We want to add a six-axis arc-welding robot to the catalogue, for small fabrication shops and welding schools. They weld brackets and frames in short runs and have no robot technician. It should come complete, ready to bolt to the shop floor, and carry its own wire feeder and a standard 15 kg spool (up to 103 mm wide, bore about 52). Plan on 800 a year.

It has to carry 6 kg on the tool flange, torch included, with the centre of mass up to 100 mm ahead of the flange and 50 mm off its axis. Reach is 1,460 mm from the swing axis to the wrist centre. Tables are 800 mm high, and with the torch hanging straight down it should weld out to 1,200 mm from the robot's centre. Most shops set tables around it, so give it at least 300° of swing, and half a turn in 1.5 s. It must come back to a taught point within ±0.1 mm. It gets two shifts for five years, say 20,000 hours, in dust and spatter, so IP54. No cable may hang in loops beside the forearm or wrist, because it catches on fixtures. If an axis overruns at full speed, the main structure has to survive. Customers must be able to change the backup battery without losing positions, and find an axis's zero again themselves.

Keep it inside 600 mm square on the floor and under 350 kg complete, so that a pallet truck can place it. Controller and welding source stand in their own cabinets: 220 V servo supply, a 70 mm² welding cable for up to 350 A, gas at 3 bar. The torch is a bought one with a 32 mm keyed shank and a 24 mm cable. We're a machine builder with our own foundry and machine shop. Two limits: a welded frame half a metre tall doesn't fit on our mill, and we can't grind gear teeth.

---

**What the table, the load and the hours ask for**

1. *Height.* With the tool axis vertical, the wire tip hangs 562 mm below the wrist centre, so an 800 mm table puts that centre at 1,362. The shoulder is 475 above the robot's foot. On the floor, the arm would have to climb 887 and its tip would get out to only 1,036 mm, with the torch's neck turned inward. On a 540 mm pedestal it climbs 347 and gets out to 1,339.

2. *Links.* The shoulder stands 160 ahead of the swing axis, the lower arm is 590, and the wrist centre is 680 forward of the elbow and 205 above it: 160 + 590 + √(680² + 205²) = 1,460.

3. *Load cases.* Stretched level with 6 kg, I estimate 460 N m at the shoulder and 163 N m at the elbow. At the bend axis the tool gives 59 N × 0.24 m = 14 N m, and the wrist's own weight makes it about 17. For 20,000 h at 15 rpm under the worst held load, with life 6,000 h × (rated/load)^(10/3), the reducers must be rated for 660 and 234 N m.

**Where the wire and the cables go**

4. *Spool on the turret, feeder behind the elbow.* The feeder belongs near the torch. A full spool at the elbow as well would add 15.7 kg × 9.81 × 0.59 = 91 N m at the shoulder and cut that reducer to about 19,000 h. The spool therefore turns with the turret, and a 2,100 mm conduit feeds the wire across.

5. *Hollow forearm and wrist.* A torch cable outside the forearm needs loops that catch on fixtures. Inside, it runs through a 50 mm sleeve in the roll axis, a channel under the forearm and a 34 mm bush in the tool flange. The twist motor then can't sit behind the flange, which makes decision 9 necessary.

6. *Hollow swing axis.* The arm's bundle (20 mm), the turret's (18) and the welding cable (16) rise through a lined tube. Each has at least 460 mm to twist in, so 165° comes to 359° a metre.

**An arm on one side**

7. A forked lower arm would need a bearing where the shoulder motor stands. A single arm on the right leaves the motors free on the left. The price is twist: about 44 kg outboard × 9.81 × 0.086 m = 37 N m, little for a closed box 72 mm thick. Lower arm, elbow, forearm and wrist housing are aluminium A356, because their weight loads the shoulder. Base and turret are iron.

**Six drives**

8. Servo motors with brakes and absolute encoders drive cycloidal reducers at swing, shoulder and elbow, and strain wave units at roll and bend.

| Axis | Needed, N m | Rated / peak, N m | Ratio | Motor rpm / limit |
|---|---|---|---|---|
| Swing | acceleration only | 490 / 1,225 | 97.6 | 3,660 / 5,000 |
| Shoulder | 460 | 658 / 1,600 | 121 | 3,230 / 5,000 |
| Elbow | 163 | 230 / 610 | 126 | 5,150 / 6,000 |
| Roll | 17 | 54 / 130 | 76.7 | 4,980 / 6,000 |
| Bend | 17 | 20 / 43 | 89.6 | 5,910 / 6,000 |
| Twist | 3 | 12 / 24 | 42 | 5,040 / 6,000 |

The shoulder reducer is rated 784 N m and the elbow's 245, both above the need in decision 3, the elbow's by only 5% on an estimated load. The shoulder motor holds the arm without a balancer. At swing, shoulder, elbow and roll the reducer's own bearing carries the joint. The bend axis adds a ball bearing on the far side, and the tool flange runs in a crossed roller bearing.

9. *Twist train.* Two belts, a mitre pair on the bend axis and a 17:102 spur pair pass beside the torch cable. The wheel's teeth can't be ground, so it is hobbed in tempered 42CrMo4 and induction-hardened, which leaves the body round. Its bore is ground last, from the teeth. An eccentric cartridge then sets the mesh to 0.02–0.05 mm of play. With 0.02 mm in the mitre pair, the gears leave the flange at most 0.05/40.8 + 0.02/12.5/6 = 1.5 mrad, or 0.11 mm at a wire tip 74 mm off the axis.

**When an axis runs away**

10. Swing, shoulder and elbow each end on a soft S355 post under a urethane buffer. The swing post's 22 mm neck yields at 22³/6 × 355 = 630 N m, which is 32 kN at 20 mm. It bends to spare the casting, and is then replaced.

**A pedestal that doesn't fit the mill**

11. The weldment is a 540 mm floor plate, a 280 × 8 column, four gussets and a 12 mm cap. Facing it whole is impossible here. A separate 23 mm top plate is faced and reamed alone, bedded on the cap in epoxy and screwed down. A round and a diamond pin locate the robot's foot.

**Welding current and service**

12. A phenolic plate insulates the feeder and a phenolic flange insulates the torch.

13. The encoders' battery sits on its own hatch, so it is changed with the controller on. Each axis has two 4 mm holes that line up 32 mm apart at zero, for a two-pin gauge. The gauge, which isn't in the model yet, is to come in the box: a steel block, 44 × 12 × 10, with two reamed holes through which two 4 mm pins slide. Fixed pins wouldn't fit every axis, because one link's surface lies up to 22 mm deeper than the other's. A pin then needs 10 + 22 + 5 = 37 mm, and 60 leaves enough to grip.

14. The leads that twist with the roll axis are a separate 530 mm harness with a plug at each end. It can be changed without opening the arm's bundle.

**Making, at 800 a year**

- Sand casting suits the large hollow shapes: base, turret, lower arm, elbow, forearm, wrist housing and covers. They get 1.2–2° of draft on most walls and 2.5 mm of stock on machined faces. Lower arm and elbow go out for T6.
- Seats that must line up are machined in one set-up: both ends of the lower arm, and both bend-axis seats.
- Brackets, the hatch and the sheet covers are laser-cut. The pedestal's floor and top plates are plasma-cut. Gaskets are cut from rubber sheet.
- Shafts, tubes, posts and sleeves are turned. Gears are hobbed.
- Bought: motors, reducers, belts, bearings, seals, connectors, conduit, feeder, torch and spool hub.

**Assembly**

1. Weld the pedestal, lay the top plate on it, anchor the floor plate and screw the top plate down.
2. Join turret, swing reducer and base, add the cable tube, and set the unit on the pins.
3. Bed the connector panel in sealant. Fit the battery hatch on its gasket and the swing motor, then the shoulder drive and lower arm.
4. Build the elbow with its two drives on the bench and hang it on the arm.
5. Bolt on the forearm. Slide in the wrist, then its reducer, trunnion, motors and belts.
6. Close the covers, those of the lower arm and the two wrist caps in sealant. Fit torch and feeder, plug in the roll harness, fit the spool holder, fill the grease, and zero the axes.

**Check against the brief**

- Payload 6 kg: static torques are met on estimated masses. The reducers' tilting limits are to be confirmed with the supplier.
- Reach 1,460 mm: met.
- Spool, supplies and torch: met. The spool's hub is 50.2 mm across and takes a width of 103, the panel takes power, encoder, welding and gas lines, the torch mount has a keyed 32 mm bore, and the 24 mm cable passes the 34 mm bush.
- Table work to 1,200 mm: met, 1,339.
- Swing 300°: met, 330°.
- Half a turn in 1.5 s: to be tested. Full speed throughout would take 0.8 s, so each ramp may last 0.7 s. That needs 5.6 rad/s², so the rated 490 N m moves up to 87 kg m². The stretched arm's inertia has still to be worked out against that.
- ±0.1 mm: to be tested. The twist train's gears alone have up to 0.11 mm of total play; the belts' give and the other five axes' lost motion have to be added at the wire tip before release.
- 20,000 h: shoulder 35,000 and elbow 23,000 by the formula, but the elbow has little to spare: above 171 N m, 5% over my estimate, it falls short. That load must be worked out again from weighed parts before release, and a larger reducer fitted if it is over. Swing, wrist and belts to be tested, as are the cables, which twist up to 359 of the 360° a metre that they are made for.
- IP54: missed. The cable tube is open at the top, and so is the end of the shoulder's conduit in its clamp on the turret. Before release both need a rubber boot on the turret, closed round each cable at its clamp so that the 460 mm of twist remains. The clamps lie apart, so the boot's shape has to be worked out, and the model has no boot yet. The feet that the forks need will also lift the floor plate's 100 mm hole off the floor. It leads up into the base, so it then needs a cover bedded in sealant, which the model doesn't have either. The other gaps are closed. A plain hole in the elbow's rear cover would leave 0.5 mm round the cable sleeve, so a 55 × 70 × 8 lip seal runs on the sleeve's tail. The roll motor's two leads wouldn't fill a 15 mm grommet, so theirs has a web with a hole to fit each. The elbow's rear cover and the battery hatch have gaskets; the hatch's is soft, cut from 3 mm sheet and squeezed to 2, because its seat is cast. The connector panel, the lower arm's covers and the two wrist caps seldom come off and are bedded in sealant. With its boot and the floor plate's cover, the machine must pass an IP54 test.
- No loops beside forearm or wrist: met with the wrist bent 84° down, where the torch cable bows about 5 mm out of the channel's open underside; to be tested at the full 130°. Loops remain elsewhere: two conduits and the welding cable on the right of the shoulder and the elbow, the wire conduit behind the arm, the roll harness behind the elbow and a short gas hose beside the torch body.
- Overrun: to be tested, at full stretch and full load. Roll, bend and twist have no stops: what the wrist or torch would strike, and whether the forearm survives it, has to be worked out first.
- Battery by the customer: met by the hatch.
- Zero by the customer: to be tested, once the gauge is drawn and made.
- Floor space: met, 540 mm square at the floor, and at most 600 with the feet that the forks need. Higher up, the connectors' open levers reach 313 mm behind the centre.
- Mass under 350 kg: about 321 kg estimated, 314 for the parts and 7 for cables and grease; to be weighed.
- Placing by pallet truck: missed. The foot has no fork pockets, so the robot travels on a pallet. A truck can't set it down from there, and levering it off by hand could tip it, so before release the pedestal needs feet under its floor plate that take the anchors and leave room for the forks, and a column shorter by their height. The model still has no such feet, and its column is still full length. The feet's section, their welds and the way to their anchors have to be worked out, within the 29 kg that are left. Within 600 mm that suits a narrow truck, 450 over its forks, with 75 a side for the feet; the lift must be tested against tipping with the arm folded.

Trade-offs I accept: the bend motor runs within 2% of its top speed. The torch cable has only 6 mm of slack with the wrist straight, so the feeder slides to set it. Changing the roll belt means drawing out the torch cable and the roll harness. The reducers' pilots and bolt circles must be confirmed before patterns are cut.

design.py (build123d, millimetres) builds the pieces and their assembly, and ends with product, the parts list, where each made piece names the folder of its shop programs. Its other words: bodies: what moves as one, the first standing still; joins: how the copies of a body hold; joints: a tree, each at 0 in the pose drawn; couples: gears, screws, belts and cables; springs: their two ends; cables: drawn only; order: each copy with the way it comes from, and how far; show: about six seconds of the product at work; stands: false if it is held, hung or bolted down; mounted: what a wall, door or bench holds; yearly: how many are made in a year; spec: the ratings, loads, sizes and flows of such a product; drives: what moves each axis; tools: tool points with their payload; tolerances: datums, sizes and fits that matter, by piece. Part 1 of 5:

FILE: design.py
"""Six-axis hollow-wrist arc-welding robot on its pedestal: 6 kg payload, 1,460 mm reach."""
import math
from functools import cache
from typing import NamedTuple

from build123d import *


# ---------------------------------------------------------------- axes and pose
PEDESTAL_H = 540
J2_X, J2_Z = 160, 475  # the shoulder, ahead of J1 and above the foot
ARM_L = 590  # J2 to J3
J4_Z = 205  # J3 to the line of J4
FOREARM_L = 680  # J3 to the wrist centre, along J4
FLANGE_X = 135  # wrist centre to the tool flange
SWING, LEAN, DIP, BEND = -50, 40, 23.5, 84  # turret from straight ahead, arm from upright, forearm below level, wrist

# Each link has X forward along itself, Y to the robot's left and Z up.
BASE = Pos(0, 0, PEDESTAL_H) * Rot(0, 0, -90)
TURRET = BASE * Rot(0, 0, SWING)
ARM = TURRET * Pos(J2_X, 0, J2_Z) * Rot(0, LEAN - 90, 0)
ELBOW = ARM * Pos(ARM_L, 0, 0) * Rot(0, 90 - LEAN + DIP, 0)
FOREARM = ELBOW * Pos(FOREARM_L, 0, J4_Z)
WRIST = FOREARM * Rot(0, BEND, 0)
FRONT, BACK, LEFT, RIGHT, UP, DOWN = (1, 0, 0), (-1, 0, 0), (0, 1, 0), (0, -1, 0), (0, 0, 1), (0, 0, -1)

STOCK = 2.5  # machining stock on the castings
DRAFT = 1.2
LEAD_IN = 0.8  # chamfer at the mouth of a seat
TIGHT = 0.012  # off the seat of a bearing's outer ring, M7, and on a large journal, m5
O_RING_SEAT = 1.5  # for a cord of 2
GASKET_T, GASKET_GAP, GASKET_W = 1, 0.8, 5  # as cut, as squeezed, wide
PITCH = {2: 0.4, 3: 0.5, 4: 0.7, 5: 0.8, 6: 1, 8: 1.25, 10: 1.5, 12: 1.75, 16: 2}
CLEAR = {3: 3.4, 4: 4.5, 5: 5.5, 6: 6.6, 8: 9, 10: 11, 12: 13.5, 16: 18}
HEAD = {3: (5.5, 2.5), 4: (7, 3), 5: (8.5, 4), 6: (10, 5), 8: (13, 6), 10: (16, 8), 12: (18, 10), 16: (24, 14)}  # ISO 4762: head, key
ON_FLOOR = (Align.CENTER, Align.CENTER, Align.MIN)


# ---------------------------------------------------------------- features that design and programs share
class Holes(NamedTuple):
    """Holes that enter at each place, against its z. A blind thread is drilled three pitches deeper."""
    places: list
    d: float
    depth: float
    tapped: bool = False
    through: bool = False
    sink: tuple = ()  # counterbore: diameter, depth
    pitch: float = 0  # if not coarse
    cone: float = 0  # countersink
    reamed: bool = False
    pointed: bool = False  # it meets another drilling with its point


class Slots(NamedTuple):
    """One pass of an end mill at each place, against its z; long is the cutter's way along x."""
    places: list
    d: float
    long: float
    depth: float
    aside: float = 0  # between its way out and its way back


class Seat(NamedTuple):
    """A round seat with its mouth at the place; rough is the hole that is there before."""
    place: Location
    d: float
    depth: float
    rough: float = 0
    lead: float = LEAD_IN


class Flat(NamedTuple):
    """A face at the place, cleared to rise above it: round (size is a diameter) or oblong (length, width, corner)."""
    place: Location
    size: float | tuple
    rough: float = 0
    rise: float = STOCK + 3
    island: float = 0  # a boss that stays in the middle


class Groove(NamedTuple):
    """A round groove in the face at the place; d is that of its middle."""
    place: Location
    d: float
    wide: float
    depth: float


def lead_in(place, d):
    """The chamfer at the far end of a seat that is bored through."""
    return Seat(place, d, 2 * LEAD_IN, d)


def at(origin, axis, turn=0):
    """A place whose z is the axis."""
    return Plane(origin, x_dir=LEFT if axis[0] else FRONT, z_dir=axis).location * Rot(0, 0, turn)


def ring_of(place, pcd, count, start=0):
    return [place * Rot(0, 0, start + 360 * k / count) * Pos(pcd / 2, 0, 0) for k in range(count)]


def grid_of(place, long, wide):
    return [place * Pos(x * long / 2, y * wide / 2, 0) for x, y in ((1, 1), (-1, 1), (-1, -1), (1, -1))]


def lifted(places, z):
    return [place * Pos(0, 0, z) for place in places]


def flipped(places, z=0):
    """The same holes from their other end, which lies at z."""
    return [place * Pos(0, 0, z) * Rot(180, 0, 0) for place in places]


def polar(radius, angle):
    return radius * math.cos(math.radians(angle)), radius * math.sin(math.radians(angle))


def spun(profile):
    """A solid of revolution about z from (diameter, z) corners."""
    return Solid.revolve(Face(Wire.make_polygon([(d / 2, 0, z) for d, z in profile])), 360, Axis.Z)


def stepped(*steps):
    """A solid of revolution from (diameter, from, to) steps."""
    return spun([(0, steps[0][1]), *((d, z) for d, *ends in steps for z in ends), (0, steps[-1][2])])


def cutter(feature):
    """What a machined feature takes away, about its own place."""
    if isinstance(feature, Seat):
        mouth = [(feature.d + 2 * feature.lead, 0), (feature.d, -feature.lead)] if feature.lead else [(feature.d, 0)]
        return spun([(0, 0), *mouth, (feature.d, -feature.depth), (0, -feature.depth)])
    if isinstance(feature, Flat):
        if isinstance(feature.size, tuple):
            return Solid.extrude(oblong(*feature.size), (0, 0, feature.rise))
        return spun([(feature.island, 0), (feature.size, 0), (feature.size, feature.rise), (feature.island, feature.rise)])
    d, depth = feature.d, feature.depth
    if isinstance(feature, Groove):
        return spun([(d - feature.wide, -depth), (d + feature.wide, -depth), (d + feature.wide, 0), (d - feature.wide, 0)])
    if isinstance(feature, Slots):
        return upright(wrap([(way * feature.long / 2, 0, (d + feature.aside) / 2) for way in (-1, 1)]), -depth, 0)
    mouth = [(feature.sink[0], 0), (feature.sink[0], -feature.sink[1]), (d, -feature.sink[1])] if feature.sink else [(d, 0)]
    if feature.cone:
        mouth = [(feature.cone, 0), (d, (d - feature.cone) / 2)]
    end = [(0, -depth - (0.3 * d if feature.pointed or feature.reamed and not feature.through else 0))]
    if feature.tapped and not feature.through:
        pitch = feature.pitch or PITCH[d]
        core, deep = d - pitch, depth + 3 * pitch
        end = [(core, -depth), (core, -deep), (0, -deep - 0.3 * core)]
    return spun([(0, 0), *mouth, (d, -depth), *end])


def machine(*features):
    """Cuts holes, slots, seats, grooves and flats from the part that is being built."""
    add([cutter(f).moved(place) for f in features for place in (f.places if isinstance(f, (Holes, Slots)) else [f.place])], mode=Mode.SUBTRACT)


def threads(*features):
    """The tapped holes among the features, as the product lists them."""
    return [{"male": False, "d": f.d, "pitch": f.pitch or PITCH[f.d], "from": point(place), "to": point(place, 0, 0, -f.depth)}
            for f in features if isinstance(f, Holes) and f.tapped for place in f.places]


def point(place, x=0, y=0, z=0):
    return [round(v, 4) for v in (place * Pos(x, y, z)).position]


def heading(place, way):
    return [round(v, 6) for v in (place * Pos(way)).position - place.position]


# ---------------------------------------------------------------- outlines and draft
def tangents(circles):
    """For each circle (x, y, r) of an anticlockwise outline, the angles at which it is met and left; r < 0 is hollow."""
    leaves = [math.atan2(v - y, u - x) - math.acos((r - s) / math.hypot(u - x, v - y))
              for (x, y, r), (u, v, s) in zip(circles, [*circles[1:], circles[0]])]
    return [(a, a + math.copysign(1, r) * ((b - a) * math.copysign(1, r) % math.tau))
            for a, b, (_, _, r) in zip([leaves[-1], *leaves], leaves, circles)]


def wrap(circles, grow=0):
    """The face inside straights and arcs that run round the circles, offset by grow."""
    arcs = [[Vector(x + (r + grow) * math.cos(t), y + (r + grow) * math.sin(t)) for t in (a, (a + b) / 2, b)]
            for (x, y, r), (a, b) in zip(circles, tangents(circles))]
    edges = []
    for arc, following in zip(arcs, [*arcs[1:], arcs[0]]):
        if (arc[0] - arc[2]).length > 1e-6:
            edges.append(Edge.make_three_point_arc(*arc))
        if (arc[2] - following[0]).length > 1e-6:
            edges.append(Edge.make_line(arc[2], following[0]))
    return Face(Wire(edges))


def corners(*points):
    """The circles that round the corners (x, y, radius) of an anticlockwise polygon."""
    circles = []
    for before, (x, y, r), after in zip([points[-1], *points], points, [*points[1:], points[0]]):
        a, b = (Vector(p[0] - x, p[1] - y).normalized() for p in (before, after))
        centre = Vector(x, y) + (a + b).normalized() * r / math.sin(math.radians(a.get_angle(b)) / 2)
        circles.append((centre.X, centre.Y, math.copysign(r, b.cross(a).Z)))
    return circles


def box_of(x0, x1, y0, y1, r):
    return corners((x0, y0, r), (x1, y0, r), (x1, y1, r), (x0, y1, r))


def oblong(long, wide, r):
    return wrap(box_of(-long / 2, long / 2, -wide / 2, wide / 2, r))


def disc(d, x=0, y=0):
    return Face(Wire.make_circle(d / 2, Plane((x, y, 0))))


def tapered(face, height, edge=0, draft=DRAFT):
    """The face drawn up along z with draft, its top edge rounded."""
    solid = Solid.extrude_taper(face, (0, 0, height), draft)
    return solid.fillet(edge, solid.faces().sort_by(Axis.Z)[-1].edges()) if edge else solid


def drafted(face, low, high, edge=0, parting=0, draft=DRAFT):
    """An outline in X and Z, drawn from the parting to Y = low and Y = high with draft."""
    plane = Plane.XZ.offset(-parting)
    halves = [tapered(face, parting - low, edge, draft).moved(plane.location)] if low < parting else []
    if high > parting:
        halves.append(tapered(face, high - parting, edge, draft).moved(plane.location).mirror(plane))
    return halves[0].fuse(*halves[1:]) if halves[1:] else halves[0]


def both_ways(face, high):
    """An outline in X and Y, drawn up and down from Z = 0 with draft."""
    half = tapered(face, high)
    return half.fuse(half.mirror(Plane.XY))


def across(face, low, high):
    """An outline in X and Z, straight from Y = low to Y = high."""
    return Solid.extrude(face.moved(Plane.XZ.offset(-low).location), (0, high - low, 0))


def along(face, start, end):
    """An outline in Y and Z, straight from X = start to X = end."""
    return Solid.extrude(face.moved(Plane.YZ.offset(start).location), (end - start, 0, 0))


def upright(face, low, high):
    return Solid.extrude(face.moved(Pos(0, 0, low)), (0, 0, high - low))


def between(x0, x1, z0, z1, reach=220):
    """A block with draft to both sides of Y = 0, which gives square ends their draft."""
    return drafted(wrap(box_of(x0, x1, z0, z1, 0)), -reach, reach)


def blended(first, second, radius):
    """Two bodies as one, with a fillet where they meet."""
    whole = first.fuse(second).solids()[0]
    return whole.fillet(radius, new_edges(first, second, combined=whole))


def softened(solid, radius):
    return solid.fillet(radius, solid.edges())


# ---------------------------------------------------------------- bought drives
class Motor(NamedTuple):
    side: float
    pilot: float
    pilot_h: float
    pcd: float
    bolt: int
    flange: float
    length: float  # of the square body
    cap: float  # the encoder's cap
    cap_h: float
    shaft: float
    shaft_l: float
    key: float
    end_screw: int

    @property
    def shoulder(self):
        """The shaft's shoulder, on which a hub seats, stands 1 proud of the pilot."""
        return self.pilot_h + 1


MOTOR_130 = Motor(130, 110, 5, 145, 8, 12, 167, 88, 40, 22, 55, 6, 8)
MOTOR_80 = Motor(80, 70, 3, 90, 6, 8, 172, 62, 10, 19, 35, 6, 6)
MOTOR_60 = Motor(60, 50, 3, 70, 5, 7, 150, 50, 4, 14, 30, 5, 5)
MOTOR_40 = Motor(40, 30, 2.5, 46, 4, 5, 94, 36, 8, 8, 25, 3, 3)


class Reducer(NamedTuple):
    """The flange's seat is z = 0, and the output looks up."""
    od: float
    flange: float
    pcd: float
    bolts: int
    bolt: int
    body: float
    depth: float  # of the body below the seat
    top: float  # of the body above it
    out_z: float
    out_d: float
    out_pcd: float
    out_bolts: int
    out_bolt: int
    bore: float
    in_d: float = 0  # the input's end, on hollow units
    in_z: float = 0
    in_pcd: float = 0
    in_bolt: int = 0
    out_turn: float = 0  # of the output's first bolt
    gallery: float = 0  # where grease drains through the carrier
    sunk: bool = False  # the heads of the case's screws lie in its flange

    @property
    def ring(self):
        """The bore of the O-ring on the carrier's face."""
        return (self.gallery or self.bore) + 6


J1_UNIT = Reducer(222, 22, 204, 12, 8, 186, 24, 36, 42, 160, 124, 9, 10, 64, 92, -32, 79, 5, gallery=96, sunk=True)
J2_UNIT = Reducer(222, 21, 204, 16, 8, 186, 29, 47, 55, 160, 124, 9, 12, 36, sunk=True)  # frame RV-80E
J3_UNIT = Reducer(133, 15, 123, 16, 5, 113, 11, 43, 51, 94, 68, 9, 8, 30)  # frame RV-25N, of the compact series
J4_UNIT = Reducer(142, 10, 132, 12, 5, 120, 40, 18, 24, 104, 84, 6, 8, 56, 102, -48, 92, 4)
J5_UNIT = Reducer(84, 7, 74, 12, 3, 64, 28.5, 17, 20, 54, 46, 6, 4, 19, 32, -35.5, 25.5, 3, 30)


class Gear(NamedTuple):
    module: float
    teeth: int
    width: float
    backlash: float


J1_WHEEL, J1_PINION = Gear(2, 81, 18, 0.08), Gear(2, 27, 20, 0.08)
# The wheel of J6's spur pair runs true within 0.04, and an eccentric cartridge sets the play to 0.02 where it is least, 0.05 where it is most.
# Spacers set the mitres to 0.02. Together that is 2.6 to 5.1 arc minutes at the flange.
J6_WHEEL, J6_PINION = Gear(0.8, 102, 10, 0.02), Gear(0.8, 17, 12, 0.01)
MITRE = Gear(1.25, 20, 6, 0.01)
J1_CENTRES = J1_WHEEL.module * (J1_WHEEL.teeth + J1_PINION.teeth) / 2
J6_CENTRES = J6_WHEEL.module * (J6_WHEEL.teeth + J6_PINION.teeth) / 2

J1_SEAT_Z, J1_MOTOR_Z, J1_MOTOR_TURN = 172, 268, 150
J1_AT = at((0, 0, J1_SEAT_Z), DOWN)
J1_MOTOR_XY = polar(J1_CENTRES, J1_MOTOR_TURN)
J1_MOTOR_AT = at((*J1_MOTOR_XY, J1_MOTOR_Z), DOWN, -J1_MOTOR_TURN)
J2_SEAT_Y, J2_MOTOR_Y = -24, 29
J2_AT, J2_MOTOR_AT = at((J2_X, J2_SEAT_Y, J2_Z), RIGHT), at((J2_X, J2_MOTOR_Y, J2_Z), RIGHT)
J2_OUT_AT = at((0, J2_SEAT_Y, 0), RIGHT)
J3_SEAT_Y, J3_MOTOR_Y = -26, 4
J3_AT, J3_MOTOR_AT = at((0, J3_SEAT_Y, 0), RIGHT), at((0, J3_MOTOR_Y, 0), RIGHT)
J3_OUT_AT = at((ARM_L, J3_SEAT_Y, 0), RIGHT)
J4_SEAT_X, J4_MOTOR_X, J4_MOTOR_Y, J4_MOTOR_Z = 203, 62, 117, 200
J4_AT, J4_MOTOR_AT = at((J4_SEAT_X, 0, J4_Z), FRONT), at((J4_MOTOR_X, J4_MOTOR_Y, J4_MOTOR_Z), BACK)
J4_OUT_AT = at((J4_SEAT_X - FOREARM_L, 0, 0), FRONT)
J5_SEAT_Y = -52
J5_AT = at((0, J5_SEAT_Y, 0), LEFT)
DRIVE_X, J6_MOTOR_X, DRIVE_Z = -252.5, -368.5, 56  # the J5 motor and the idler, the J6 motor
WEB_LEFT, WEB_RIGHT = 60, -68  # the faces that carry them
J5_MOTOR_AT, J6_MOTOR_AT = at((DRIVE_X, WEB_RIGHT, DRIVE_Z), RIGHT), at((J6_MOTOR_X, WEB_LEFT, DRIVE_Z), LEFT)
IDLER_AT = at((DRIVE_X, WEB_LEFT, DRIVE_Z), LEFT)


def motor_bolts(place, motor):
    return ring_of(place, motor.pcd, 4, 45)


def case_bolts(place, unit):
    return ring_of(place, unit.pcd, unit.bolts, 180 / unit.bolts)


def output_bolts(place, unit):
    return ring_of(place * Pos(0, 0, unit.out_z), unit.out_pcd, unit.out_bolts, unit.out_turn)


def input_bolts(place, unit):
    return flipped(ring_of(place, unit.in_pcd, 6), unit.in_z)


def ports(places, depth):
    """Grease ports, for taper plugs DIN 906 M10x1."""
    return Holes(places, 10, depth, True, True, pitch=1)


def ring_port(centre, outside, inside, angle, drill=6):
    """A grease port that runs in toward a level axis, between its reducer and its motor."""
    u, v = polar(1, angle)
    place = at(Vector(centre) + Vector(u, 0, v) * outside / 2, (u, 0, v))
    return [Holes([place], 10, 12, True, pitch=1), Holes([place], drill, (outside - inside) / 2 + 1, through=True)]


def carrier_seal(place, unit, rough=0):
    """The seat of the O-ring on a carrier's face."""
    return Seat(place * Pos(0, 0, unit.out_z) * Rot(180, 0, 0), unit.ring + 4, O_RING_SEAT, rough, 0)


MOTOR_RING = {MOTOR_130: 118, MOTOR_80: 74}  # bores of the O-rings under the motors' plain flanges


def motor_seal(place, motor):
    """That O-ring's groove in the casting."""
    return Groove(place * Rot(180, 0, 0), MOTOR_RING[motor] + 2, 2.7, O_RING_SEAT)


# ---------------------------------------------------------------- stops, zero marks and clips
# J1, J2 and J3 each end at a solid post of soft steel under a urethane buffer. Its neck takes up an overrun by bending, and a bent post is replaced.
# J1: 630 N m, struck 20 above the root with 32 kN; 370 J bend it 34 degrees, and it shears at 116 kN. J2 and J3: 345 N m, struck 15 above the root
# with 23 kN; 210 J bend it 35 degrees, and it shears at 78 kN. The thicker spigot bears on 43 mm of its socket or more, which holds 50 kN in A356-T6, and 26 kN as cast.
class Stop(NamedTuple):
    """Heights are from the mouth of the socket."""
    neck: float
    root: float
    buffer: float
    flats: float


SWING_STOP, ARM_STOP = Stop(22, 0, 38, 24), Stop(18, -6, 16, 19)  # at J1; at J2 and J3
SPIGOT_D, SPIGOT_L, STOP_TAIL, STOP_TAIL_L, STOP_HEAD, BUFFER_D = 28, 52, 8, 15, 6, 32
STOP_BOSS_D, STRIKER_RELIEF = 56, 6  # the metal round a socket; so much is taken off a striker, to keep it away from the root
GAUGE_PITCH = 32  # at an axis's zero, a gauge with two pins so far apart drops into a reamed hole in each of its two links


def stop_socket(place, boss, through=False):
    return [Flat(place, boss, rise=STOCK + 1), Seat(place, SPIGOT_D, SPIGOT_L, 0, 0.5), Holes([place * Pos(0, 0, -SPIGOT_L)], STOP_TAIL, STOP_TAIL_L + 2 * (not through), True, through)]


def zero_mark(place):
    """A hole for the gauge, 5 deep."""
    return Holes([place * Pos(0, 0, 3)], 4, 8, reamed=True)


class Clip(NamedTuple):
    """A rubber-lined clip with its screw on z; the loop lies toward -x, and the cable runs along y."""
    bore: float
    screw: int
    wide: float

    @property
    def r(self):
        return self.bore / 2 + 3

    @property
    def reach(self):
        return self.r + 5.5


CONDUIT_D, CONDUIT_BORE, WELDING_D, CLIP_T = 34.5, 29, 16, 2  # corrugated conduit NW 29; welding cable of 70 mm2
BUNDLE_D, TURRET_BUNDLE_D = 20, 18  # the arm's eleven leads and the turret's four, each laid up tight
BUNDLE_CLIP, LEAD_CLIP, CONDUIT_CLIP, WELDING_CLIP = Clip(BUNDLE_D, 5, 12), Clip(TURRET_BUNDLE_D, 5, 12), Clip(35, 6, 15), Clip(WELDING_D, 5, 12)
# The leads that twist with J4 are a harness of their own between two sockets, with the flange of MIL-C-26482 shell 16
SHELL_FLANGE, SHELL_T, SHELL_HOLE, SHELL_BOLTS = (31, 31, 3), 2, 22, grid_of(Pos(), 24.6, 24.6)


def shell_holes(place, wall):
    return [Holes([place], SHELL_HOLE, wall, through=True), Holes([place * bolt for bolt in SHELL_BOLTS], 3, wall + 1.5, True)]


# ---------------------------------------------------------------- base
FOOT, FOOT_H, FOOT_BOLTS = 340, 22, 280  # four holes of 18 on a 280 square
DRUM_D, BASE_H, BASE_WALL = 270, 129, 9
BOX_X, BOX_W, BOX_H = -270, 230, 124  # the connector box
HOOD_X, HOOD_H = -200, 170  # its end rises behind the turret's sweep, for two rows of sockets
BOX_OPENING = (-102, 102, 16, HOOD_H - 16, 10)
CARRIER_Z = J1_SEAT_Z - J1_UNIT.out_z
BASE_ROOF_Z = 110
TUBE_D, TUBE_BORE, TUBE_FLANGE, TUBE_PCD = 60, 52, 86, 73
SWING_STOP_AT = at((-156, 0, CARRIER_Z + 3), UP)
PANEL_AT = at((BOX_X, 0, HOOD_H / 2), BACK, 180)
PANEL_BOLTS = [*grid_of(PANEL_AT, 208, HOOD_H - 18), *ring_of(PANEL_AT, HOOD_H - 18, 2, 90)]
FOOT_PLACES = grid_of(at((0, 0, FOOT_H), UP), FOOT_BOLTS, FOOT_BOLTS)
FOOT_DOWELS = ring_of(at((0, 0, 0), DOWN), 373, 2, 125)
DOWEL_POSITION = 0.05  # of the pins' holes in foot and top plate; the diamond pin, with its lands of 3, takes up 0.075 between their distances
# Each bundle and the welding cable has a clip on a post under the roof; from there to its clip on the turret it has 460 or more to twist in: 360 degrees a metre
BASE_CLIP_X, BASE_CLIP_Z = -104, 58
BASE_CLIPS_AT = [at((BASE_CLIP_X, y, BASE_CLIP_Z), DOWN, turn) * Pos(clip.reach, 0, 0) for clip, y, turn in ((BUNDLE_CLIP, -4, -90), (LEAD_CLIP, -46, -90), (WELDING_CLIP, 56, 90))]
# Spent grease sinks through the swing reducer into a gallery under its carrier, and leaves by a drilling in a rib
GALLERY_Z, DRAIN_Z, DRAIN_R, DRAIN_TURN = CARRIER_Z - 3.5, 118, 43.5, 100
DRAIN_AT = Rot(0, 0, DRAIN_TURN) * at((DRUM_D / 2, 0, DRAIN_Z), FRONT)
SWING_DRAIN = [Holes([DRAIN_AT], 10, 12, True, pitch=1), Holes([DRAIN_AT], 9, DRUM_D / 2 - DRAIN_R, pointed=True)]
BASE_EARTH_AT = at((0, 0, BASE_ROOF_Z), DOWN, 140) * Pos(49, 0, 0) * Rot(0, 0, 180)
HATCH_AT = at((-150, -BOX_W / 2 - 2.5, -STOCK), RIGHT) * Rot(-DRAFT, 0, 0) * Pos(0, 80 + STOCK, 0)  # of the battery, on the box's drafted side
HATCH_WINDOW, HATCH_BOLTS = (88, 56, 4), (98, 40)
SWING_MARK_Z = 113
BASE_UNDER = [Flat(at((0, 0, 0), DOWN), (10 - 2 * BOX_X, FOOT + 10, 5)),
              Flat(at((0, 0, BASE_ROOF_Z), DOWN), 150, 52),
              Seat(at((0, 0, BASE_ROOF_Z), DOWN), TUBE_D, 3, 54),  # leads the tube's O-ring in
              Holes(ring_of(at((0, 0, BASE_ROOF_Z), DOWN), TUBE_PCD, 3), 5, 10, True), Holes([BASE_EARTH_AT], 4, 9, True),
              *(Flat(place, 26, rise=STOCK + 1) for place in BASE_CLIPS_AT), Holes(BASE_CLIPS_AT, 5, 12, True),
              Holes(FOOT_DOWELS, 12.03, FOOT_H + 1.5, through=True, reamed=True)]
BASE_TOP = [Flat(at((0, 0, CARRIER_Z + 3), UP), 200, 58),
            Seat(at((0, 0, CARRIER_Z + 3), UP), J1_UNIT.out_d, 3, 58),
            carrier_seal(J1_AT, J1_UNIT, 54),
            Seat(at((0, 0, CARRIER_Z - O_RING_SEAT), UP), J1_UNIT.gallery, CARRIER_Z - O_RING_SEAT - GALLERY_Z, 54, 0),
            Seat(at((0, 0, GALLERY_Z), UP), TUBE_D, GALLERY_Z - BASE_ROOF_Z, 54),
            Holes([at((*polar(DRAIN_R, DRAIN_TURN), GALLERY_Z), UP)], 8, GALLERY_Z - DRAIN_Z, pointed=True),
            Holes(flipped(output_bolts(J1_AT, J1_UNIT)), CLEAR[10], CARRIER_Z - BASE_ROOF_Z, through=True),
            *stop_socket(SWING_STOP_AT, 62, True),
            Holes(lifted(FOOT_PLACES, 2), CLEAR[16], FOOT_H + 2, through=True, sink=(34, 2))]
BASE_SIDES = [Holes(PANEL_BOLTS, 5, 10, True), Holes(grid_of(HATCH_AT, *HATCH_BOLTS), 4, BASE_WALL, True, True), zero_mark(at((0, -DRUM_D / 2, SWING_MARK_Z), RIGHT))]


@cache
def base_form():
    waist = FOOT / 2 - 22
    lug = [(waist, -70, 60), (waist, 70, 60), (FOOT / 2, 105, 25), (FOOT / 2, FOOT / 2, 28), (105, FOOT / 2, 25)]
    foot = [(*polar(math.hypot(x, y), turn + math.degrees(math.atan2(y, x))), r) for turn in range(0, 360, 90) for x, y, r in lug]
    box, hood = (tapered(wrap(box_of(BOX_X - 12, end, -BOX_W / 2 - 2.5, BOX_W / 2 + 2.5, 9)), high + STOCK, 4) for end, high in ((0, BOX_H), (HOOD_X, HOOD_H)))
    with BuildPart() as form:
        with Locations((0, 0, -STOCK)):
            add(blended(tapered(wrap(corners(*foot)), FOOT_H + 1.5 + STOCK, 3), blended(tapered(disc(DRUM_D + 5), BASE_H + STOCK, 3), box, 6), 3))
            add(hood)
        with Locations((0, 0, BASE_H - 1)):
            add(tapered(disc(184), CARRIER_Z + 4 + STOCK - BASE_H, draft=10))
        with Locations(SWING_STOP_AT * Pos(0, 0, -10)):
            add(tapered(wrap([(0, 0, 29), (30, 0, 29)]), 5, draft=10).fuse(tapered(disc(STOP_BOSS_D), 10 + STOCK, draft=6)))  # boss of the stop
    return form.part


@cache
def base_core():
    with BuildPart() as core:
        add(softened(stepped((DRUM_D - 2 * BASE_WALL, -20, BASE_H - 11)), 6))
        with Locations((0, 0, BASE_ROOF_Z - STOCK)):
            add(stepped((146, 0, 20)), mode=Mode.SUBTRACT)  # boss under the carrier's screws
        add(stepped((54, 0, CARRIER_Z + 12)))
        add(along(wrap(box_of(*BOX_OPENING)), BOX_X - 1, BOX_X + 24))
        add([softened(upright(wrap(box_of(BOX_X + 16, end, -107, 107, 0)), 8, high - 12), 5) for end, high in ((-60, BOX_H), (HOOD_X - 12, HOOD_H))])
        add(along(oblong(300, 400, 0), BOX_X - 20, BOX_X))  # forms the panel's seat
        add(upright(oblong(*HATCH_WINDOW), -14, 1).moved(HATCH_AT))
        add(stepped((STOP_BOSS_D, -SPIGOT_L - STOP_TAIL_L, 0)).moved(SWING_STOP_AT), mode=Mode.SUBTRACT)
        add([stepped((18, BASE_CLIP_Z - BASE_H, STOCK)).moved(place) for place in BASE_CLIPS_AT], mode=Mode.SUBTRACT)
        add(stepped((22, 60 - DRUM_D / 2, 0)).moved(DRAIN_AT), mode=Mode.SUBTRACT)  # rib of the drain
    return core.part


def make_base():
    with BuildPart() as base:
        add(base_form())
        add(base_core(), mode=Mode.SUBTRACT)
        machine(*BASE_UNDER, *BASE_TOP, *BASE_SIDES, *SWING_DRAIN)
    return base.part


# ---------------------------------------------------------------- turret
SKIRT_Z, GEAR_ROOM_Z, DECK_Z, TURRET_WALL = 135, 198, 273, 9
RING_D, RING_RIGHT, RING_LEFT, RING_MOUTH = 234, -45, 60, 204
MOUTH_RUN_OUT = 36  # past the ring, through the top of the flare
J2_BODY_CORE, J2_FLANGE_CORE = J2_UNIT.body - 6, J2_UNIT.od - 6  # the reducer's seats as cast
COLUMN_RIGHT, COLUMN_LEFT = -41, 54
NAPE = (70, 490), (42, 400)  # where the column's back leans in to the ring
COLUMN = corners((42, 190, 0), (110, 160, 0), (211, 268, 60), (245, 430, 0), (*NAPE[0], 0), (*NAPE[1], 30))
COLUMN_ROOM = corners((52, 283, 6), (142, 283, 6), (142, 212, 6), (202, 273, 40), (228, 400, 6), (52, 400, 6))
COLUMN_WINDOW = corners((-22, 280, 6), (0, 277, 6), (42, 280, 6), (0, 432, 4))  # in Y and Z
DECK = [(0, 0, DRUM_D / 2), (*J1_MOTOR_XY, 90), (J1_MOTOR_XY[0] - 3, 0, 90)]
LUG = box_of(104, 148, J2_Z, J2_Z + 137, 3)
STOP_XZ, NOTCH_Y = (140, 13), -19.5  # the arm's stop runs into a notch in the column 158 forward of upright, and onto a ledge 92.5 back
STOP_FORWARD, STOP_NEAR, STOP_BACK = (Vector(J2_X, J2_Z) + Vector(STOP_XZ).rotate(Axis.Z, 90 - lean) for lean in (158, 140, -92.5))
STOP_NOTCH = [(STOP_FORWARD.X, STOP_FORWARD.Y, BUFFER_D / 2), (STOP_NEAR.X, STOP_NEAR.Y, BUFFER_D / 2 + 5)]
LEDGE_Z = STOP_BACK.Y - BUFFER_D / 2
STOP_LEDGE = corners((50, 375, 0), (64, LEDGE_Z, 0), (STOP_BACK.X - 14, LEDGE_Z, 5), (STOP_BACK.X - 14, LEDGE_Z - 22, 8))
SWING_LUG = box_of(128, 168, SWING_STOP_AT.position.Z + 20, 178, 4)  # strikes the J1 stop
SPOOL_PAD_Y = 152
SPOOL_PAD_AT = at((5, SPOOL_PAD_Y, 228), LEFT)
SPOOL_PAD_BOLTS = grid_of(SPOOL_PAD_AT, 50, 36)
SPOOL_PAD = Flat(SPOOL_PAD_AT, (90, 80, 5))
CLAMP_R, CLAMP_POST, CLAMP_H = 49, 13, 10  # the ring that guides the harness over the tube
DECK_CLAMP_AT = at((0, 0, DECK_Z - 3), UP, -110) * Pos(CLAMP_R, 0, 0)
HARNESS_BRACKET_AT = at((42, 0, 320), BACK, 180) * Rot(0, DRAFT, 0)  # on the column's drafted back
HARNESS_BRACKET_BOLTS = [HARNESS_BRACKET_AT * Pos(20, y, 0) for y in (-15, 15)]
NAPE_LEAN = Vector(LEFT).get_angle(Vector(NAPE[0]) - Vector(NAPE[1]))
LEAD_CLIP_AT = Pos(NAPE[1][0], 0, NAPE[1][1]) * Rot(0, NAPE_LEAN, 0) * at((0, 0, 18), BACK) * Rot(0, DRAFT, 0) * Pos(41, 0, 0)  # holds the J1 and J2 leads
SHOULDER_MARK_Y = -35
TURRET_BACK = [Holes(HARNESS_BRACKET_BOLTS, 6, 10, True, True), Holes([LEAD_CLIP_AT], LEAD_CLIP.screw, 12, True), zero_mark(at((0, -DRUM_D / 2, SWING_MARK_Z + GAUGE_PITCH), RIGHT)),
               zero_mark(at((J2_X - RING_D / 2, SHOULDER_MARK_Y, J2_Z), BACK))._replace(depth=9, through=True)]  # through the ring's lip
J1_SEAL_Z = J1_MOTOR_Z - 26
TURRET_UNDER = [Flat(at((0, 0, SKIRT_Z), DOWN), 340, 240),
                Flat(J1_AT, 230, 180),
                Seat(J1_AT, J1_UNIT.body, GEAR_ROOM_Z - J1_SEAT_Z + 1, 180),
                Seat(at((0, 0, J1_SEAL_Z), DOWN), 80, 9, 64),
                Holes(case_bolts(J1_AT, J1_UNIT), 8, 16, True)]
TURRET_TOP = [Flat(J1_MOTOR_AT * Rot(180, 0, 0), 176, rise=8),
              Seat(J1_MOTOR_AT * Rot(180, 0, 0), MOTOR_130.pilot, 27), motor_seal(J1_MOTOR_AT, MOTOR_130),
              Holes(flipped(motor_bolts(J1_MOTOR_AT, MOTOR_130)), 8, 16, True),
              Flat(DECK_CLAMP_AT, 16), Holes([DECK_CLAMP_AT], 5, 10, True)]
# J1 takes 1,450 ml of grease, which fills the reducer and covers the teeth of the spur pair
TURRET_PORTS = ports([at((x, y, DECK_Z - 1), UP) for x, y in ((-45, -62), (20, 70))], 15)  # grease in and air out; the drain is in the base
SHOULDER_PORT = ring_port((J2_X, J2_MOTOR_Y - 13, J2_Z), RING_D, MOTOR_130.pilot, 150, drill=8)
TURRET_RIGHT = [Flat(J2_AT * Pos(0, 0, J2_UNIT.flange), RING_D + 8, J2_FLANGE_CORE),
                Seat(J2_AT * Pos(0, 0, J2_UNIT.flange), J2_UNIT.od + 1, J2_UNIT.flange, J2_BODY_CORE),
                Seat(J2_AT, J2_UNIT.body, J2_UNIT.depth + 2, 104),
                Seat(J2_AT * Pos(0, 0, -J2_UNIT.depth - 2), MOTOR_130.pilot, 25, 104),
                Holes(case_bolts(J2_AT, J2_UNIT), 8, 16, True)]
TURRET_LEFT = [Flat(J2_MOTOR_AT * Rot(180, 0, 0), 176, 104),
               lead_in(J2_MOTOR_AT * Rot(180, 0, 0), MOTOR_130.pilot), motor_seal(J2_MOTOR_AT, MOTOR_130),
               Holes(flipped(motor_bolts(J2_MOTOR_AT, MOTOR_130)), 8, 15, True),
               Holes(SPOOL_PAD_BOLTS, 8, 17, True),
               Holes([at((x, 20, J2_Z + 127), LEFT) for x in (115, 137)], 8, 14, True)]


def buttress(inset):
    """The flared wall under the shoulder motor."""
    inner = corners((46 + inset, 195 + inset, 6), (120, 195 + inset, 6), (192 - inset / 3, 268, 30), (206 - inset / 3, 381 - inset, 6), (46 + inset, 381 - inset, 6))
    outer = corners((48 + inset, 215 + inset, 3), (60 + inset, 215 + inset, 3), (72, 268, 15), (76, 378 - inset, 3), (48 + inset, 378 - inset, 3))
    ends = [wrap(outline).moved(Plane.XZ.offset(-y).location).outer_wire() for outline, y in ((inner, COLUMN_LEFT - 6 - inset), (outer, 118 - inset))]
    return Solid.make_loft(ends, True).fuse(across(wrap(inner), COLUMN_LEFT - 16 - inset, COLUMN_LEFT - 6 - inset))


@cache
def turret_form():
    deck = upright(wrap(DECK), 184, DECK_Z + 2)
    deck = deck.fillet(8, deck.faces().sort_by(Axis.Z)[-1].edges())
    drum = (deck & between(-250, 250, 185, DECK_Z)).fuse(stepped((DRUM_D, 120, 200)) & between(-250, 250, SKIRT_Z - STOCK - 2.5, 220))
    pad = drafted(wrap(box_of(-34, 44, 194, 262, 10)), 0, SPOOL_PAD_Y + STOCK)  # for the spool bracket
    ring = drafted(disc(RING_D, J2_X, J2_Z), 0, RING_LEFT, 5).fuse(drafted(disc(RING_D, J2_X, J2_Z), RING_RIGHT - STOCK, 0))
    with BuildPart() as form:
        add(blended(drum, pad, 3))
        add(blended(drafted(wrap(COLUMN), COLUMN_RIGHT, COLUMN_LEFT, 6), blended(ring, drafted(wrap(LUG), -14, 20, 2), 4), 4))
        add(tapered(wrap(STOP_NOTCH), 24, draft=-2).moved(Plane.XZ.offset(-NOTCH_Y).location), mode=Mode.SUBTRACT)
        add(tapered(wrap(STOP_NOTCH, STRIKER_RELIEF), 10, draft=-10).moved(Plane.XZ.offset(-COLUMN_RIGHT - STRIKER_RELIEF).location) - ring, mode=Mode.SUBTRACT)
        add([buttress(0), drafted(wrap(STOP_LEDGE), COLUMN_RIGHT + STRIKER_RELIEF, 8, 2)])
        add(drafted(wrap(SWING_LUG), -19, 19))
    return form.part


@cache
def turret_cores():
    with BuildPart() as drum:
        add(softened(upright(wrap(DECK, -TURRET_WALL), GEAR_ROOM_Z, DECK_Z - 15), 5))
        with Locations(J1_MOTOR_XY):
            add(stepped((168, J1_SEAL_Z, DECK_Z)), mode=Mode.SUBTRACT)  # boss under the motor
        add(stepped((112, J1_SEAL_Z, DECK_Z)), mode=Mode.SUBTRACT)  # boss of the seal
        add(softened(upright(wrap(box_of(-30, 40, 112, 140, 0)), 190, 265), 4), mode=Mode.SUBTRACT)
        with Locations(J1_MOTOR_XY):
            add(stepped((104, 230, J1_MOTOR_Z - 6)))
        add(softened(stepped((DRUM_D - 2 * TURRET_WALL, 105, J1_SEAT_Z - STOCK)), 5))
        add(stepped((180, 150, 210), (64, 210, DECK_Z + 20)))
    with BuildPart() as column:
        add(drafted(wrap(COLUMN_ROOM), COLUMN_RIGHT + TURRET_WALL, COLUMN_LEFT - TURRET_WALL, 4))
        add(buttress(TURRET_WALL) & between(0, 250, 283, 400))
        add(across(wrap(STOP_NOTCH, TURRET_WALL + STRIKER_RELIEF), COLUMN_RIGHT, NOTCH_Y + 6), mode=Mode.SUBTRACT)
        add(along(wrap(COLUMN_WINDOW), 190, 285))
        add(across(disc(RING_D + 1, J2_X, J2_Z), -70, RING_LEFT + MOUTH_RUN_OUT), mode=Mode.SUBTRACT)
        add(drafted(disc(56, 105, 322), COLUMN_RIGHT - 25, 0))
    with BuildPart() as ring:
        with Locations(J2_AT):
            add(stepped((RING_MOUTH, -RING_LEFT + J2_SEAT_Y - MOUTH_RUN_OUT, J2_SEAT_Y - J2_MOTOR_Y - STOCK), (104, J2_SEAT_Y - J2_MOTOR_Y - STOCK, -J2_UNIT.depth),
                        (J2_BODY_CORE, -J2_UNIT.depth, STOCK), (J2_FLANGE_CORE, STOCK, J2_UNIT.flange + 20)))
    return [drum.part, column.part, ring.part]


def make_turret():
    with BuildPart() as turret:
        add(turret_form())
        add(turret_cores(), mode=Mode.SUBTRACT)
        machine(*TURRET_UNDER, *TURRET_TOP, *TURRET_RIGHT, *TURRET_LEFT, *TURRET_BACK, SPOOL_PAD, TURRET_PORTS, *SHOULDER_PORT)
    return turret.part


# ---------------------------------------------------------------- lower arm
ARM_LEFT, ARM_RIGHT, ARM_WALL = -50, -122, 9
ARM_PARTING = (ARM_LEFT + ARM_RIGHT) / 2
ARM_FOOT_R, ARM_TIP_R = 104, 74  # the foot closes round the shoulder reducer's case
ARM_OUTLINE = [(0, 0, ARM_FOOT_R), (335, -732, -700), (ARM_L, 0, ARM_TIP_R), (300, -1108, 1200)]
HUBS = [(J2_OUT_AT, J2_UNIT, 172), (J3_OUT_AT, J3_UNIT, 106)]  # carrier, its reducer, pocket for the screw heads
HUB_WALL, HUB_WELL = 18, 6  # the well at the grease port takes the head of a fixture screw
ARM_WINDOWS = [at((x, ARM_RIGHT, 25), RIGHT) for x in (190, 435)]
ARM_WINDOW, ARM_COVER_BOLTS = (76, 48, 16), (84, 58)
STOP_BOSS = 6
SHOULDER_STOP_AT = at((STOP_XZ[0], ARM_LEFT + STOP_BOSS, STOP_XZ[1]), LEFT)
ELBOW_STOP_XZ = (82, 59)  # the elbow's stop meets the arm's front edge 80 down from square, and a horn on its tip 93 up
HORN = corners((56, BUFFER_D / 2, 0), (110, BUFFER_D / 2, 5), (106, 34, 8), (46, 54, 0))
HORN_AT = Pos(ARM_L, 0) * Rot(0, 0, Vector(FRONT).get_angle(Vector(ELBOW_STOP_XZ)) + 2.5)
ARM_EARTH_AT = at((166, -106, 34), RIGHT, 120)  # behind the first window
ARM_EARTH = [Flat(ARM_EARTH_AT, 18, rise=STOCK + 2), Holes([ARM_EARTH_AT], 4, 9, True)]
ARM_PAD, ARM_PAD_H = [(111, 59, 5), (95, 80, 5)], 4  # beside the turret's ring
ELBOW_MARK_Y = -35
ARM_MARKS = [zero_mark(at((0, SHOULDER_MARK_Y - GAUGE_PITCH, ARM_FOOT_R), UP)), zero_mark(at((ARM_L, ELBOW_MARK_Y - GAUGE_PITCH, ARM_TIP_R), UP))]
ARM_INSIDE = [feature for place, unit, _ in HUBS for feature in (
    Seat(place * Pos(0, 0, place.position.Y - ARM_LEFT) * Rot(180, 0, 0), unit.body + 3, unit.out_z - 5 - place.position.Y + ARM_LEFT, 0, 0),
    Seat(place * Pos(0, 0, unit.out_z - 5) * Rot(180, 0, 0), unit.out_d, 5), carrier_seal(place, unit),
    Holes(flipped(output_bolts(place, unit)), CLEAR[unit.out_bolt], HUB_WALL, through=True))]
ARM_INSIDE += [*stop_socket(SHOULDER_STOP_AT, 44),
               Holes([at((x, ARM_LEFT, z + 14 * k), LEFT) for x, z, count in ((175, 14, 4), (495, -36, 5)) for k in range(count)], 6, ARM_WALL, True, True)]
HUB_FLATS = [Flat(place * Pos(0, 0, unit.out_z + HUB_WALL), pocket - 14, island=22) for place, unit, pocket in HUBS]

HUB_PORTS = ports(lifted([flat.place for flat in HUB_FLATS], STOCK), HUB_WALL + STOCK)
ARM_COVER_THREADS = Holes([p for window in ARM_WINDOWS for p in grid_of(window, *ARM_COVER_BOLTS)], 5, 12, True)


@cache
def arm_form():
    with BuildPart() as form:
        add(drafted(wrap(ARM_OUTLINE), ARM_RIGHT, ARM_LEFT, 8, ARM_PARTING, 2))
        with Locations(SHOULDER_STOP_AT):
            add(spun([(0, -STOP_BOSS - 1), (42, -STOP_BOSS - 1), (37, STOCK), (0, STOCK)]))
        add(drafted(wrap(ARM_PAD), ARM_LEFT - 1, ARM_LEFT + ARM_PAD_H, 1, ARM_LEFT - 1, 10))
        add(drafted(wrap(HORN).moved(HORN_AT), ARM_PARTING - 8, ARM_LEFT - STRIKER_RELIEF, 3, ARM_PARTING, 2))
        for place, unit, pocket in HUBS:
            floor, inside, well = unit.out_z + HUB_WALL + STOCK, unit.out_z - 5 - STOCK, unit.out_z + HUB_WELL
            with Locations(place):
                add(spun([(0, floor), (pocket - 12, floor), (pocket - 6, floor + 3), (pocket, 100), (0, 100)]), mode=Mode.SUBTRACT)
                add(spun([(0, well), (16, well), (20, inside), (unit.body - 5, inside), (unit.body - 1, 15), (0, 15)]), mode=Mode.SUBTRACT)
    return form.part


@cache
def arm_core():
    with BuildPart() as core:
        add(drafted(wrap(ARM_OUTLINE, -ARM_WALL), ARM_RIGHT + ARM_WALL, ARM_LEFT - ARM_WALL, 4, ARM_PARTING, 2))
        add(across(wrap([(0, 0, ARM_FOOT_R + 3), (-120, 100, 0), (-120, -100, 0)]), ARM_RIGHT, ARM_LEFT), mode=Mode.SUBTRACT)
        add(across(wrap([(ARM_L, 0, 73), (ARM_L + 100, -80, 0), (ARM_L + 100, 80, 0)]), ARM_RIGHT, ARM_LEFT), mode=Mode.SUBTRACT)
        earth = ARM_EARTH_AT.position
        add(across(wrap([(80, 7, 12), (*STOP_XZ, STOP_BOSS_D / 2)]), ARM_RIGHT, ARM_LEFT), mode=Mode.SUBTRACT)  # the stop's boss, tied to both walls and to the hub
        add(across(disc(14, earth.X, earth.Z), ARM_RIGHT, ARM_PARTING), mode=Mode.SUBTRACT)
        with Locations(*lifted(ARM_WINDOWS, -ARM_WALL - 3)):
            add(tapered(oblong(*ARM_WINDOW), 40, draft=2))
    return core.part


def make_lower_arm():
    with BuildPart() as arm:
        add(arm_form())
        add(arm_core(), mode=Mode.SUBTRACT)
        machine(*ARM_INSIDE, *HUB_FLATS, HUB_PORTS, ARM_COVER_THREADS, *ARM_EARTH, *ARM_MARKS)
    return arm.part


# ---------------------------------------------------------------- elbow
BARREL_D, BARREL_BACK, BARREL_FRONT, ELBOW_WALL = 158, 34, 222, 7
ELBOW_RING_D, ELBOW_RIGHT, NECK_LEFT, JUNCTION_LEFT = 162, -44, 48, 86
NECK = corners((0, -40, 0), (56, -57, 0), (98, 2, 60), (140, 38, 40), (168, 72, 30), (168, 170, 0), (42, 170, 0), (42, 84, 0), (-56, 84, 0), (-56, 40, 0))
NECK_BULGE = corners((66, -30, 6), (98, 6, 60), (138, 41, 40), (165, 74, 30), (165, 170, 0), (66, 170, 0))
NECK_ROOM = corners((84, 8, 5), (133, 46, 35), (159, 76, 25), (159, 170, 5), (74, 170, 5), (74, 50, 20))
JUNCTION_Z = 95
JUNCTION = box_of(46, 174, JUNCTION_Z, 160, 5)
SHELF_Z = 94
SHELF = corners((-78, SHELF_Z + STOCK + 1, 2), (-78, 58, 6), (-60, 28, 3), (-51, 28, 3), (-51, 79, 5), (66, 79, 0), (66, JUNCTION_Z + 5, 0), (48, JUNCTION_Z + 5, 0),
                (48, SHELF_Z - 2, 0), (14, SHELF_Z - 2, 1), (8, SHELF_Z + STOCK + 1, 1))
BELT_TAB = corners((0, 154, 0), (158, 161, 8), (158, 240, 8), (0, 250, 0))  # in Y and Z
BELT_ROOM = [(0, J4_Z, 41), (J4_MOTOR_Y + 2, J4_MOTOR_Z, 30)]
BELT_FLOOR_X, J4_BEARING_X = 54, 56
TOP_LUGS_X, TOP_LUG_Z = (50, 120), 292
ELBOW_BACK_AT = at((BARREL_BACK, 0, J4_Z), BACK)
ELBOW_COVER_BOLTS = [*(ELBOW_BACK_AT * Pos(*polar(68, a), 0) for a in (55, 115, 180, 245, 305)), *(at((BARREL_BACK, 149, z), BACK) for z in (170, 231))]
TAB_END_AT = at((42, 156, J4_MOTOR_Z), LEFT)
TAB_BOLTS = [TAB_END_AT * Pos(0, z, 0) for z in (-21, -9, 9, 21)]
SHELF_BOLTS = grid_of(at((-34, 8, SHELF_Z), UP), 60, 60)
J4_MOTOR_BOLTS = motor_bolts(J4_MOTOR_AT, MOTOR_60)
ELBOW_INLET_AT, ELBOW_OUTLET_AT = at((125, ELBOW_RIGHT, 90), RIGHT), at((46, 61, 123), BACK)
INLET_BOLTS = ring_of(Pos(), 76, 2, 90)
ROLL_SOCKET_AT = ELBOW_OUTLET_AT * Pos(0, 0, -2)
ROLL_SOCKET_FACE, ROLL_SOCKET_HOLES = Flat(ROLL_SOCKET_AT, 43, rise=3), shell_holes(ROLL_SOCKET_AT, 8)
GLAND_AT = at((78, 0, JUNCTION_Z), DOWN) * Rot(DRAFT, 0, 0) * Pos(0, -66, 0)  # under the junction box, square to its draft
GLAND_THREAD = Holes([GLAND_AT], 25, 9, True, True, pitch=1.5)
ROLL_LEADS_AT, GROMMET_D = at((173, 63, 126), FRONT), 20
ELBOW_STOP_AT = at((ELBOW_STOP_XZ[0], ELBOW_RIGHT - 4, ELBOW_STOP_XZ[1]), RIGHT)
ROLL_MOTOR_SEAT = Slots([at((J4_MOTOR_X + 9, 160, 209), LEFT, 90)], 18, 84, 75)
ROLL_MARK_X = 202
ELBOW_MARKS = [zero_mark(at((-ELBOW_RING_D / 2, ELBOW_MARK_Y, 0), BACK)), zero_mark(at((ROLL_MARK_X, 0, J4_Z - BARREL_D / 2), DOWN))]
ELBOW_PORT = ring_port((0, -6, 0), ELBOW_RING_D, MOTOR_80.pilot, 248)  # between two of the case's screws
J3_BODY_CORE, J3_FLANGE_CORE = J3_UNIT.body - 6, J3_UNIT.od - 5  # the reducer's seats as cast
ELBOW_FRONT = [Flat(at((BARREL_FRONT, 0, J4_Z), FRONT), BARREL_D + 8, 136, 6),
               Seat(at((BARREL_FRONT, 0, J4_Z), FRONT), J4_UNIT.od + 1, BARREL_FRONT - J4_SEAT_X, 114),
               Seat(J4_AT, J4_UNIT.body, 23, 114),
               Holes(case_bolts(J4_AT, J4_UNIT), 5, 12, True), Holes([ROLL_LEADS_AT], GROMMET_D, ELBOW_WALL + 1, through=True)]
ELBOW_BACK = [Flat(at((BARREL_BACK, 39, J4_Z), BACK), (250, 168, 5), rise=6),
              Seat(at((BELT_FLOOR_X, 0, J4_Z), BACK), 100.02, 18, 94),  # straight through: the bearing's outer ring floats, and the reducer locates the shaft
              Seat(at((BELT_FLOOR_X, J4_MOTOR_Y, J4_MOTOR_Z), BACK), MOTOR_60.pilot + 3, J4_MOTOR_X - BELT_FLOOR_X, 0, 0),
              Holes(ELBOW_COVER_BOLTS, 4, 9, True), *ROLL_SOCKET_HOLES]
ROLL_MOTOR_HOLES = Holes(flipped(J4_MOTOR_BOLTS), 8, J4_MOTOR_X - BELT_FLOOR_X, through=True)  # wide, to tension the belt
ELBOW_RIGHT_SIDE = [Flat(at((0, ELBOW_RIGHT, 0), RIGHT), ELBOW_RING_D + 6, J3_FLANGE_CORE),
                    Seat(at((0, ELBOW_RIGHT, 0), RIGHT), J3_UNIT.od + 1, J3_SEAT_Y - ELBOW_RIGHT, J3_BODY_CORE),
                    Seat(J3_AT, J3_UNIT.body, J3_UNIT.depth + 1, 64),
                    Seat(J3_AT * Pos(0, 0, -J3_UNIT.depth - 1), MOTOR_80.pilot, 21, 64),
                    Holes(case_bolts(J3_AT, J3_UNIT), J3_UNIT.bolt, 13, True), *stop_socket(ELBOW_STOP_AT, 43),
                    Holes([ELBOW_INLET_AT * place for place in INLET_BOLTS], 5, ELBOW_WALL, True, True)]
ELBOW_LEFT_SIDE = [Flat(J3_MOTOR_AT * Rot(180, 0, 0), 112, 64),
                   lead_in(J3_MOTOR_AT * Rot(180, 0, 0), MOTOR_80.pilot)._replace(lead=0.5), motor_seal(J3_MOTOR_AT, MOTOR_80),
                   Holes(flipped(motor_bolts(J3_MOTOR_AT, MOTOR_80)), 6, 12, True),
                   Flat(TAB_END_AT, (16, 70, 6), rise=3), Holes(TAB_BOLTS, 3, 5, True), ROLL_MOTOR_SEAT]
ELBOW_TOP = [Flat(at((-35, 4, SHELF_Z), UP), (100, 110, 5)),
             Holes(SHELF_BOLTS, 8, 18, True),
             Holes([at((x, y, TOP_LUG_Z), UP) for x in TOP_LUGS_X for y in (-30, 30)], 6, 9, True)]


@cache
def elbow_form():
    barrel = along(disc(BARREL_D, 0, J4_Z), 20, 240) & between(BARREL_BACK - STOCK - 3, BARREL_FRONT + STOCK + 1, 100, 300)
    neck = drafted(wrap(NECK), ELBOW_RIGHT, J3_MOTOR_Y).fuse(drafted(wrap(NECK_BULGE), 0, NECK_LEFT, 5), drafted(wrap(JUNCTION), 0, JUNCTION_LEFT, 3))
    barrel = blended(barrel, neck, 3)
    for x in TOP_LUGS_X:
        barrel = blended(barrel, drafted(wrap(box_of(x - 9, x + 9, 255, TOP_LUG_Z, 4)), -40, 40, 3), 2.5)
    with BuildPart() as form:
        add(barrel)
        add(along(wrap(BELT_TAB), 20, 80) & between(BARREL_BACK - STOCK - 3, J4_MOTOR_X + 6, 100, 300))
        add(drafted(disc(ELBOW_RING_D), ELBOW_RIGHT - STOCK, J3_MOTOR_Y + STOCK))
        add(drafted(wrap(SHELF), ELBOW_RIGHT + 1, 52))
        add(spun([(0, -6), (41, -6), (39, STOCK), (0, STOCK)]).moved(ELBOW_STOP_AT))
    return form.part


@cache
def elbow_cores():
    inside = BARREL_D - 2 * ELBOW_WALL
    with BuildPart() as barrel:
        with Locations(at((0, 0, J4_Z), FRONT)):
            add(spun([(0, 10), (112, 10), (112, BELT_FLOOR_X), (94, BELT_FLOOR_X), (94, 66), (104, 74), (inside - 10, 74), (inside, 79), (inside, 172), (114, 185),
                      (114, J4_SEAT_X + STOCK), (136, J4_SEAT_X + STOCK), (136, 250), (0, 250)]))
        add(along(wrap(BELT_ROOM), 10, BELT_FLOOR_X))
        add(along(wrap(box_of(J4_MOTOR_Y - 34, J4_MOTOR_Y + 33, J4_MOTOR_Z - 32, J4_MOTOR_Z + 32, 7)), 46.5, BELT_FLOOR_X))
        add(drafted(wrap(NECK_ROOM), ELBOW_RIGHT + ELBOW_WALL, NECK_LEFT - ELBOW_WALL, 3))
        add(softened(across(wrap(box_of(54, 166, 103, 152, 0)), 20, JUNCTION_LEFT - ELBOW_WALL), 4))
        with Locations(ELBOW_INLET_AT * Pos(0, 0, -12)):
            add(tapered(disc(52), 35, draft=2))
        add(spun([(0, -SPIGOT_L - 28), (24, -SPIGOT_L - 28), (52, -SPIGOT_L - 6), (52, 0), (0, 0)]).moved(ELBOW_STOP_AT), mode=Mode.SUBTRACT)  # boss of the stop
    with BuildPart() as ring:
        with Locations(J3_AT):
            add(stepped((64, -53, -J3_UNIT.depth + 1), (J3_BODY_CORE, -J3_UNIT.depth + 1, STOCK), (J3_FLANGE_CORE, STOCK, 38)))
    return [barrel.part, ring.part]


def make_elbow_housing():
    with BuildPart() as elbow:
        add(elbow_form())
        add(elbow_cores(), mode=Mode.SUBTRACT)
        machine(*ELBOW_FRONT, *ELBOW_BACK, *ELBOW_RIGHT_SIDE, *ELBOW_LEFT_SIDE, *ELBOW_TOP, ROLL_SOCKET_FACE, GLAND_THREAD, ROLL_MOTOR_HOLES, *ELBOW_PORT, *ELBOW_MARKS)
    return elbow.part


ELBOW_COVER_H, ELBOW_COVER_WALL, SLEEVE_D, SLEEVE_BORE = 15, 4, 54, 50
SLEEVE_SEAL = (55, 70, 8)  # runs on the sleeve's tail, which still passes the roll reducer's bore of 56
ELBOW_COVER = [(0, J4_Z, BARREL_D / 2), (69.6, 150, -9), (149, 169, 8), (149, 232, 8), (73.7, 254.5, -9)]  # in Y and Z
ELBOW_COVER_FACE = [Flat(at((BARREL_BACK - GASKET_GAP, 39, J4_Z), FRONT), (250, 168, 5))]
ELBOW_COVER_HOLES = [Seat(ELBOW_BACK_AT * Pos(0, 0, ELBOW_COVER_H), SLEEVE_SEAL[1], SLEEVE_SEAL[2], 0, 0.5),
                     Holes(lifted(ELBOW_COVER_BOLTS, ELBOW_COVER_H), CLEAR[4], ELBOW_COVER_H, through=True, sink=(8, 5)),
                     Seat(ELBOW_BACK_AT * Pos(0, 0, ELBOW_COVER_H - SLEEVE_SEAL[2]), 60, 4, 54, 0)]


def on_elbow_rim(solid):
    rim = Plane.YZ.offset(BARREL_BACK + STOCK)
    return solid.moved(rim.location).mirror(rim)


def elbow_cover_form():
    return on_elbow_rim(tapered(wrap(ELBOW_COVER), ELBOW_COVER_H + STOCK, 3, 2))


def elbow_cover_core():
    with BuildPart() as core:
        add(tapered(wrap(ELBOW_COVER, -6), ELBOW_COVER_H + STOCK - ELBOW_COVER_WALL, 1.5, 1.5))
        with Locations(*((p.position.Y, p.position.Z, 0) for p in ELBOW_COVER_BOLTS)):
            add(spun([(0, 0), (14, 0), (15, ELBOW_COVER_H), (0, ELBOW_COVER_H)]), mode=Mode.SUBTRACT)  # bosses
        with Locations((0, J4_Z, 0)):
            add(spun([(54, 7), (80, 7), (81, ELBOW_COVER_H), (53, ELBOW_COVER_H)]), mode=Mode.SUBTRACT)  # boss of the seal
    return on_elbow_rim(core.part)


def make_elbow_cover():
    with BuildPart() as cover:
        add(elbow_cover_form())
        add(elbow_cover_core(), mode=Mode.SUBTRACT)
        machine(*ELBOW_COVER_FACE, *ELBOW_COVER_HOLES)
    return cover.part


def make_elbow_gasket():
    bolts = [(p.position.Y, p.position.Z) for p in ELBOW_COVER_BOLTS]
    opening = pierced(wrap(ELBOW_COVER, -6), *((14, y, z) for y, z in bolts))
    return plate(pierced(wrap(ELBOW_COVER), opening, *((CLEAR[4], y, z) for y, z in bolts)), GASKET_T)


# ---------------------------------------------------------------- forearm
SEAM_Y, COVER_Y, COVER_WALL, RIM_WALL = 90, 107, 4, 7
FORK_Y, PRONG_Y, BRIDGE_X = 68, 76, -200
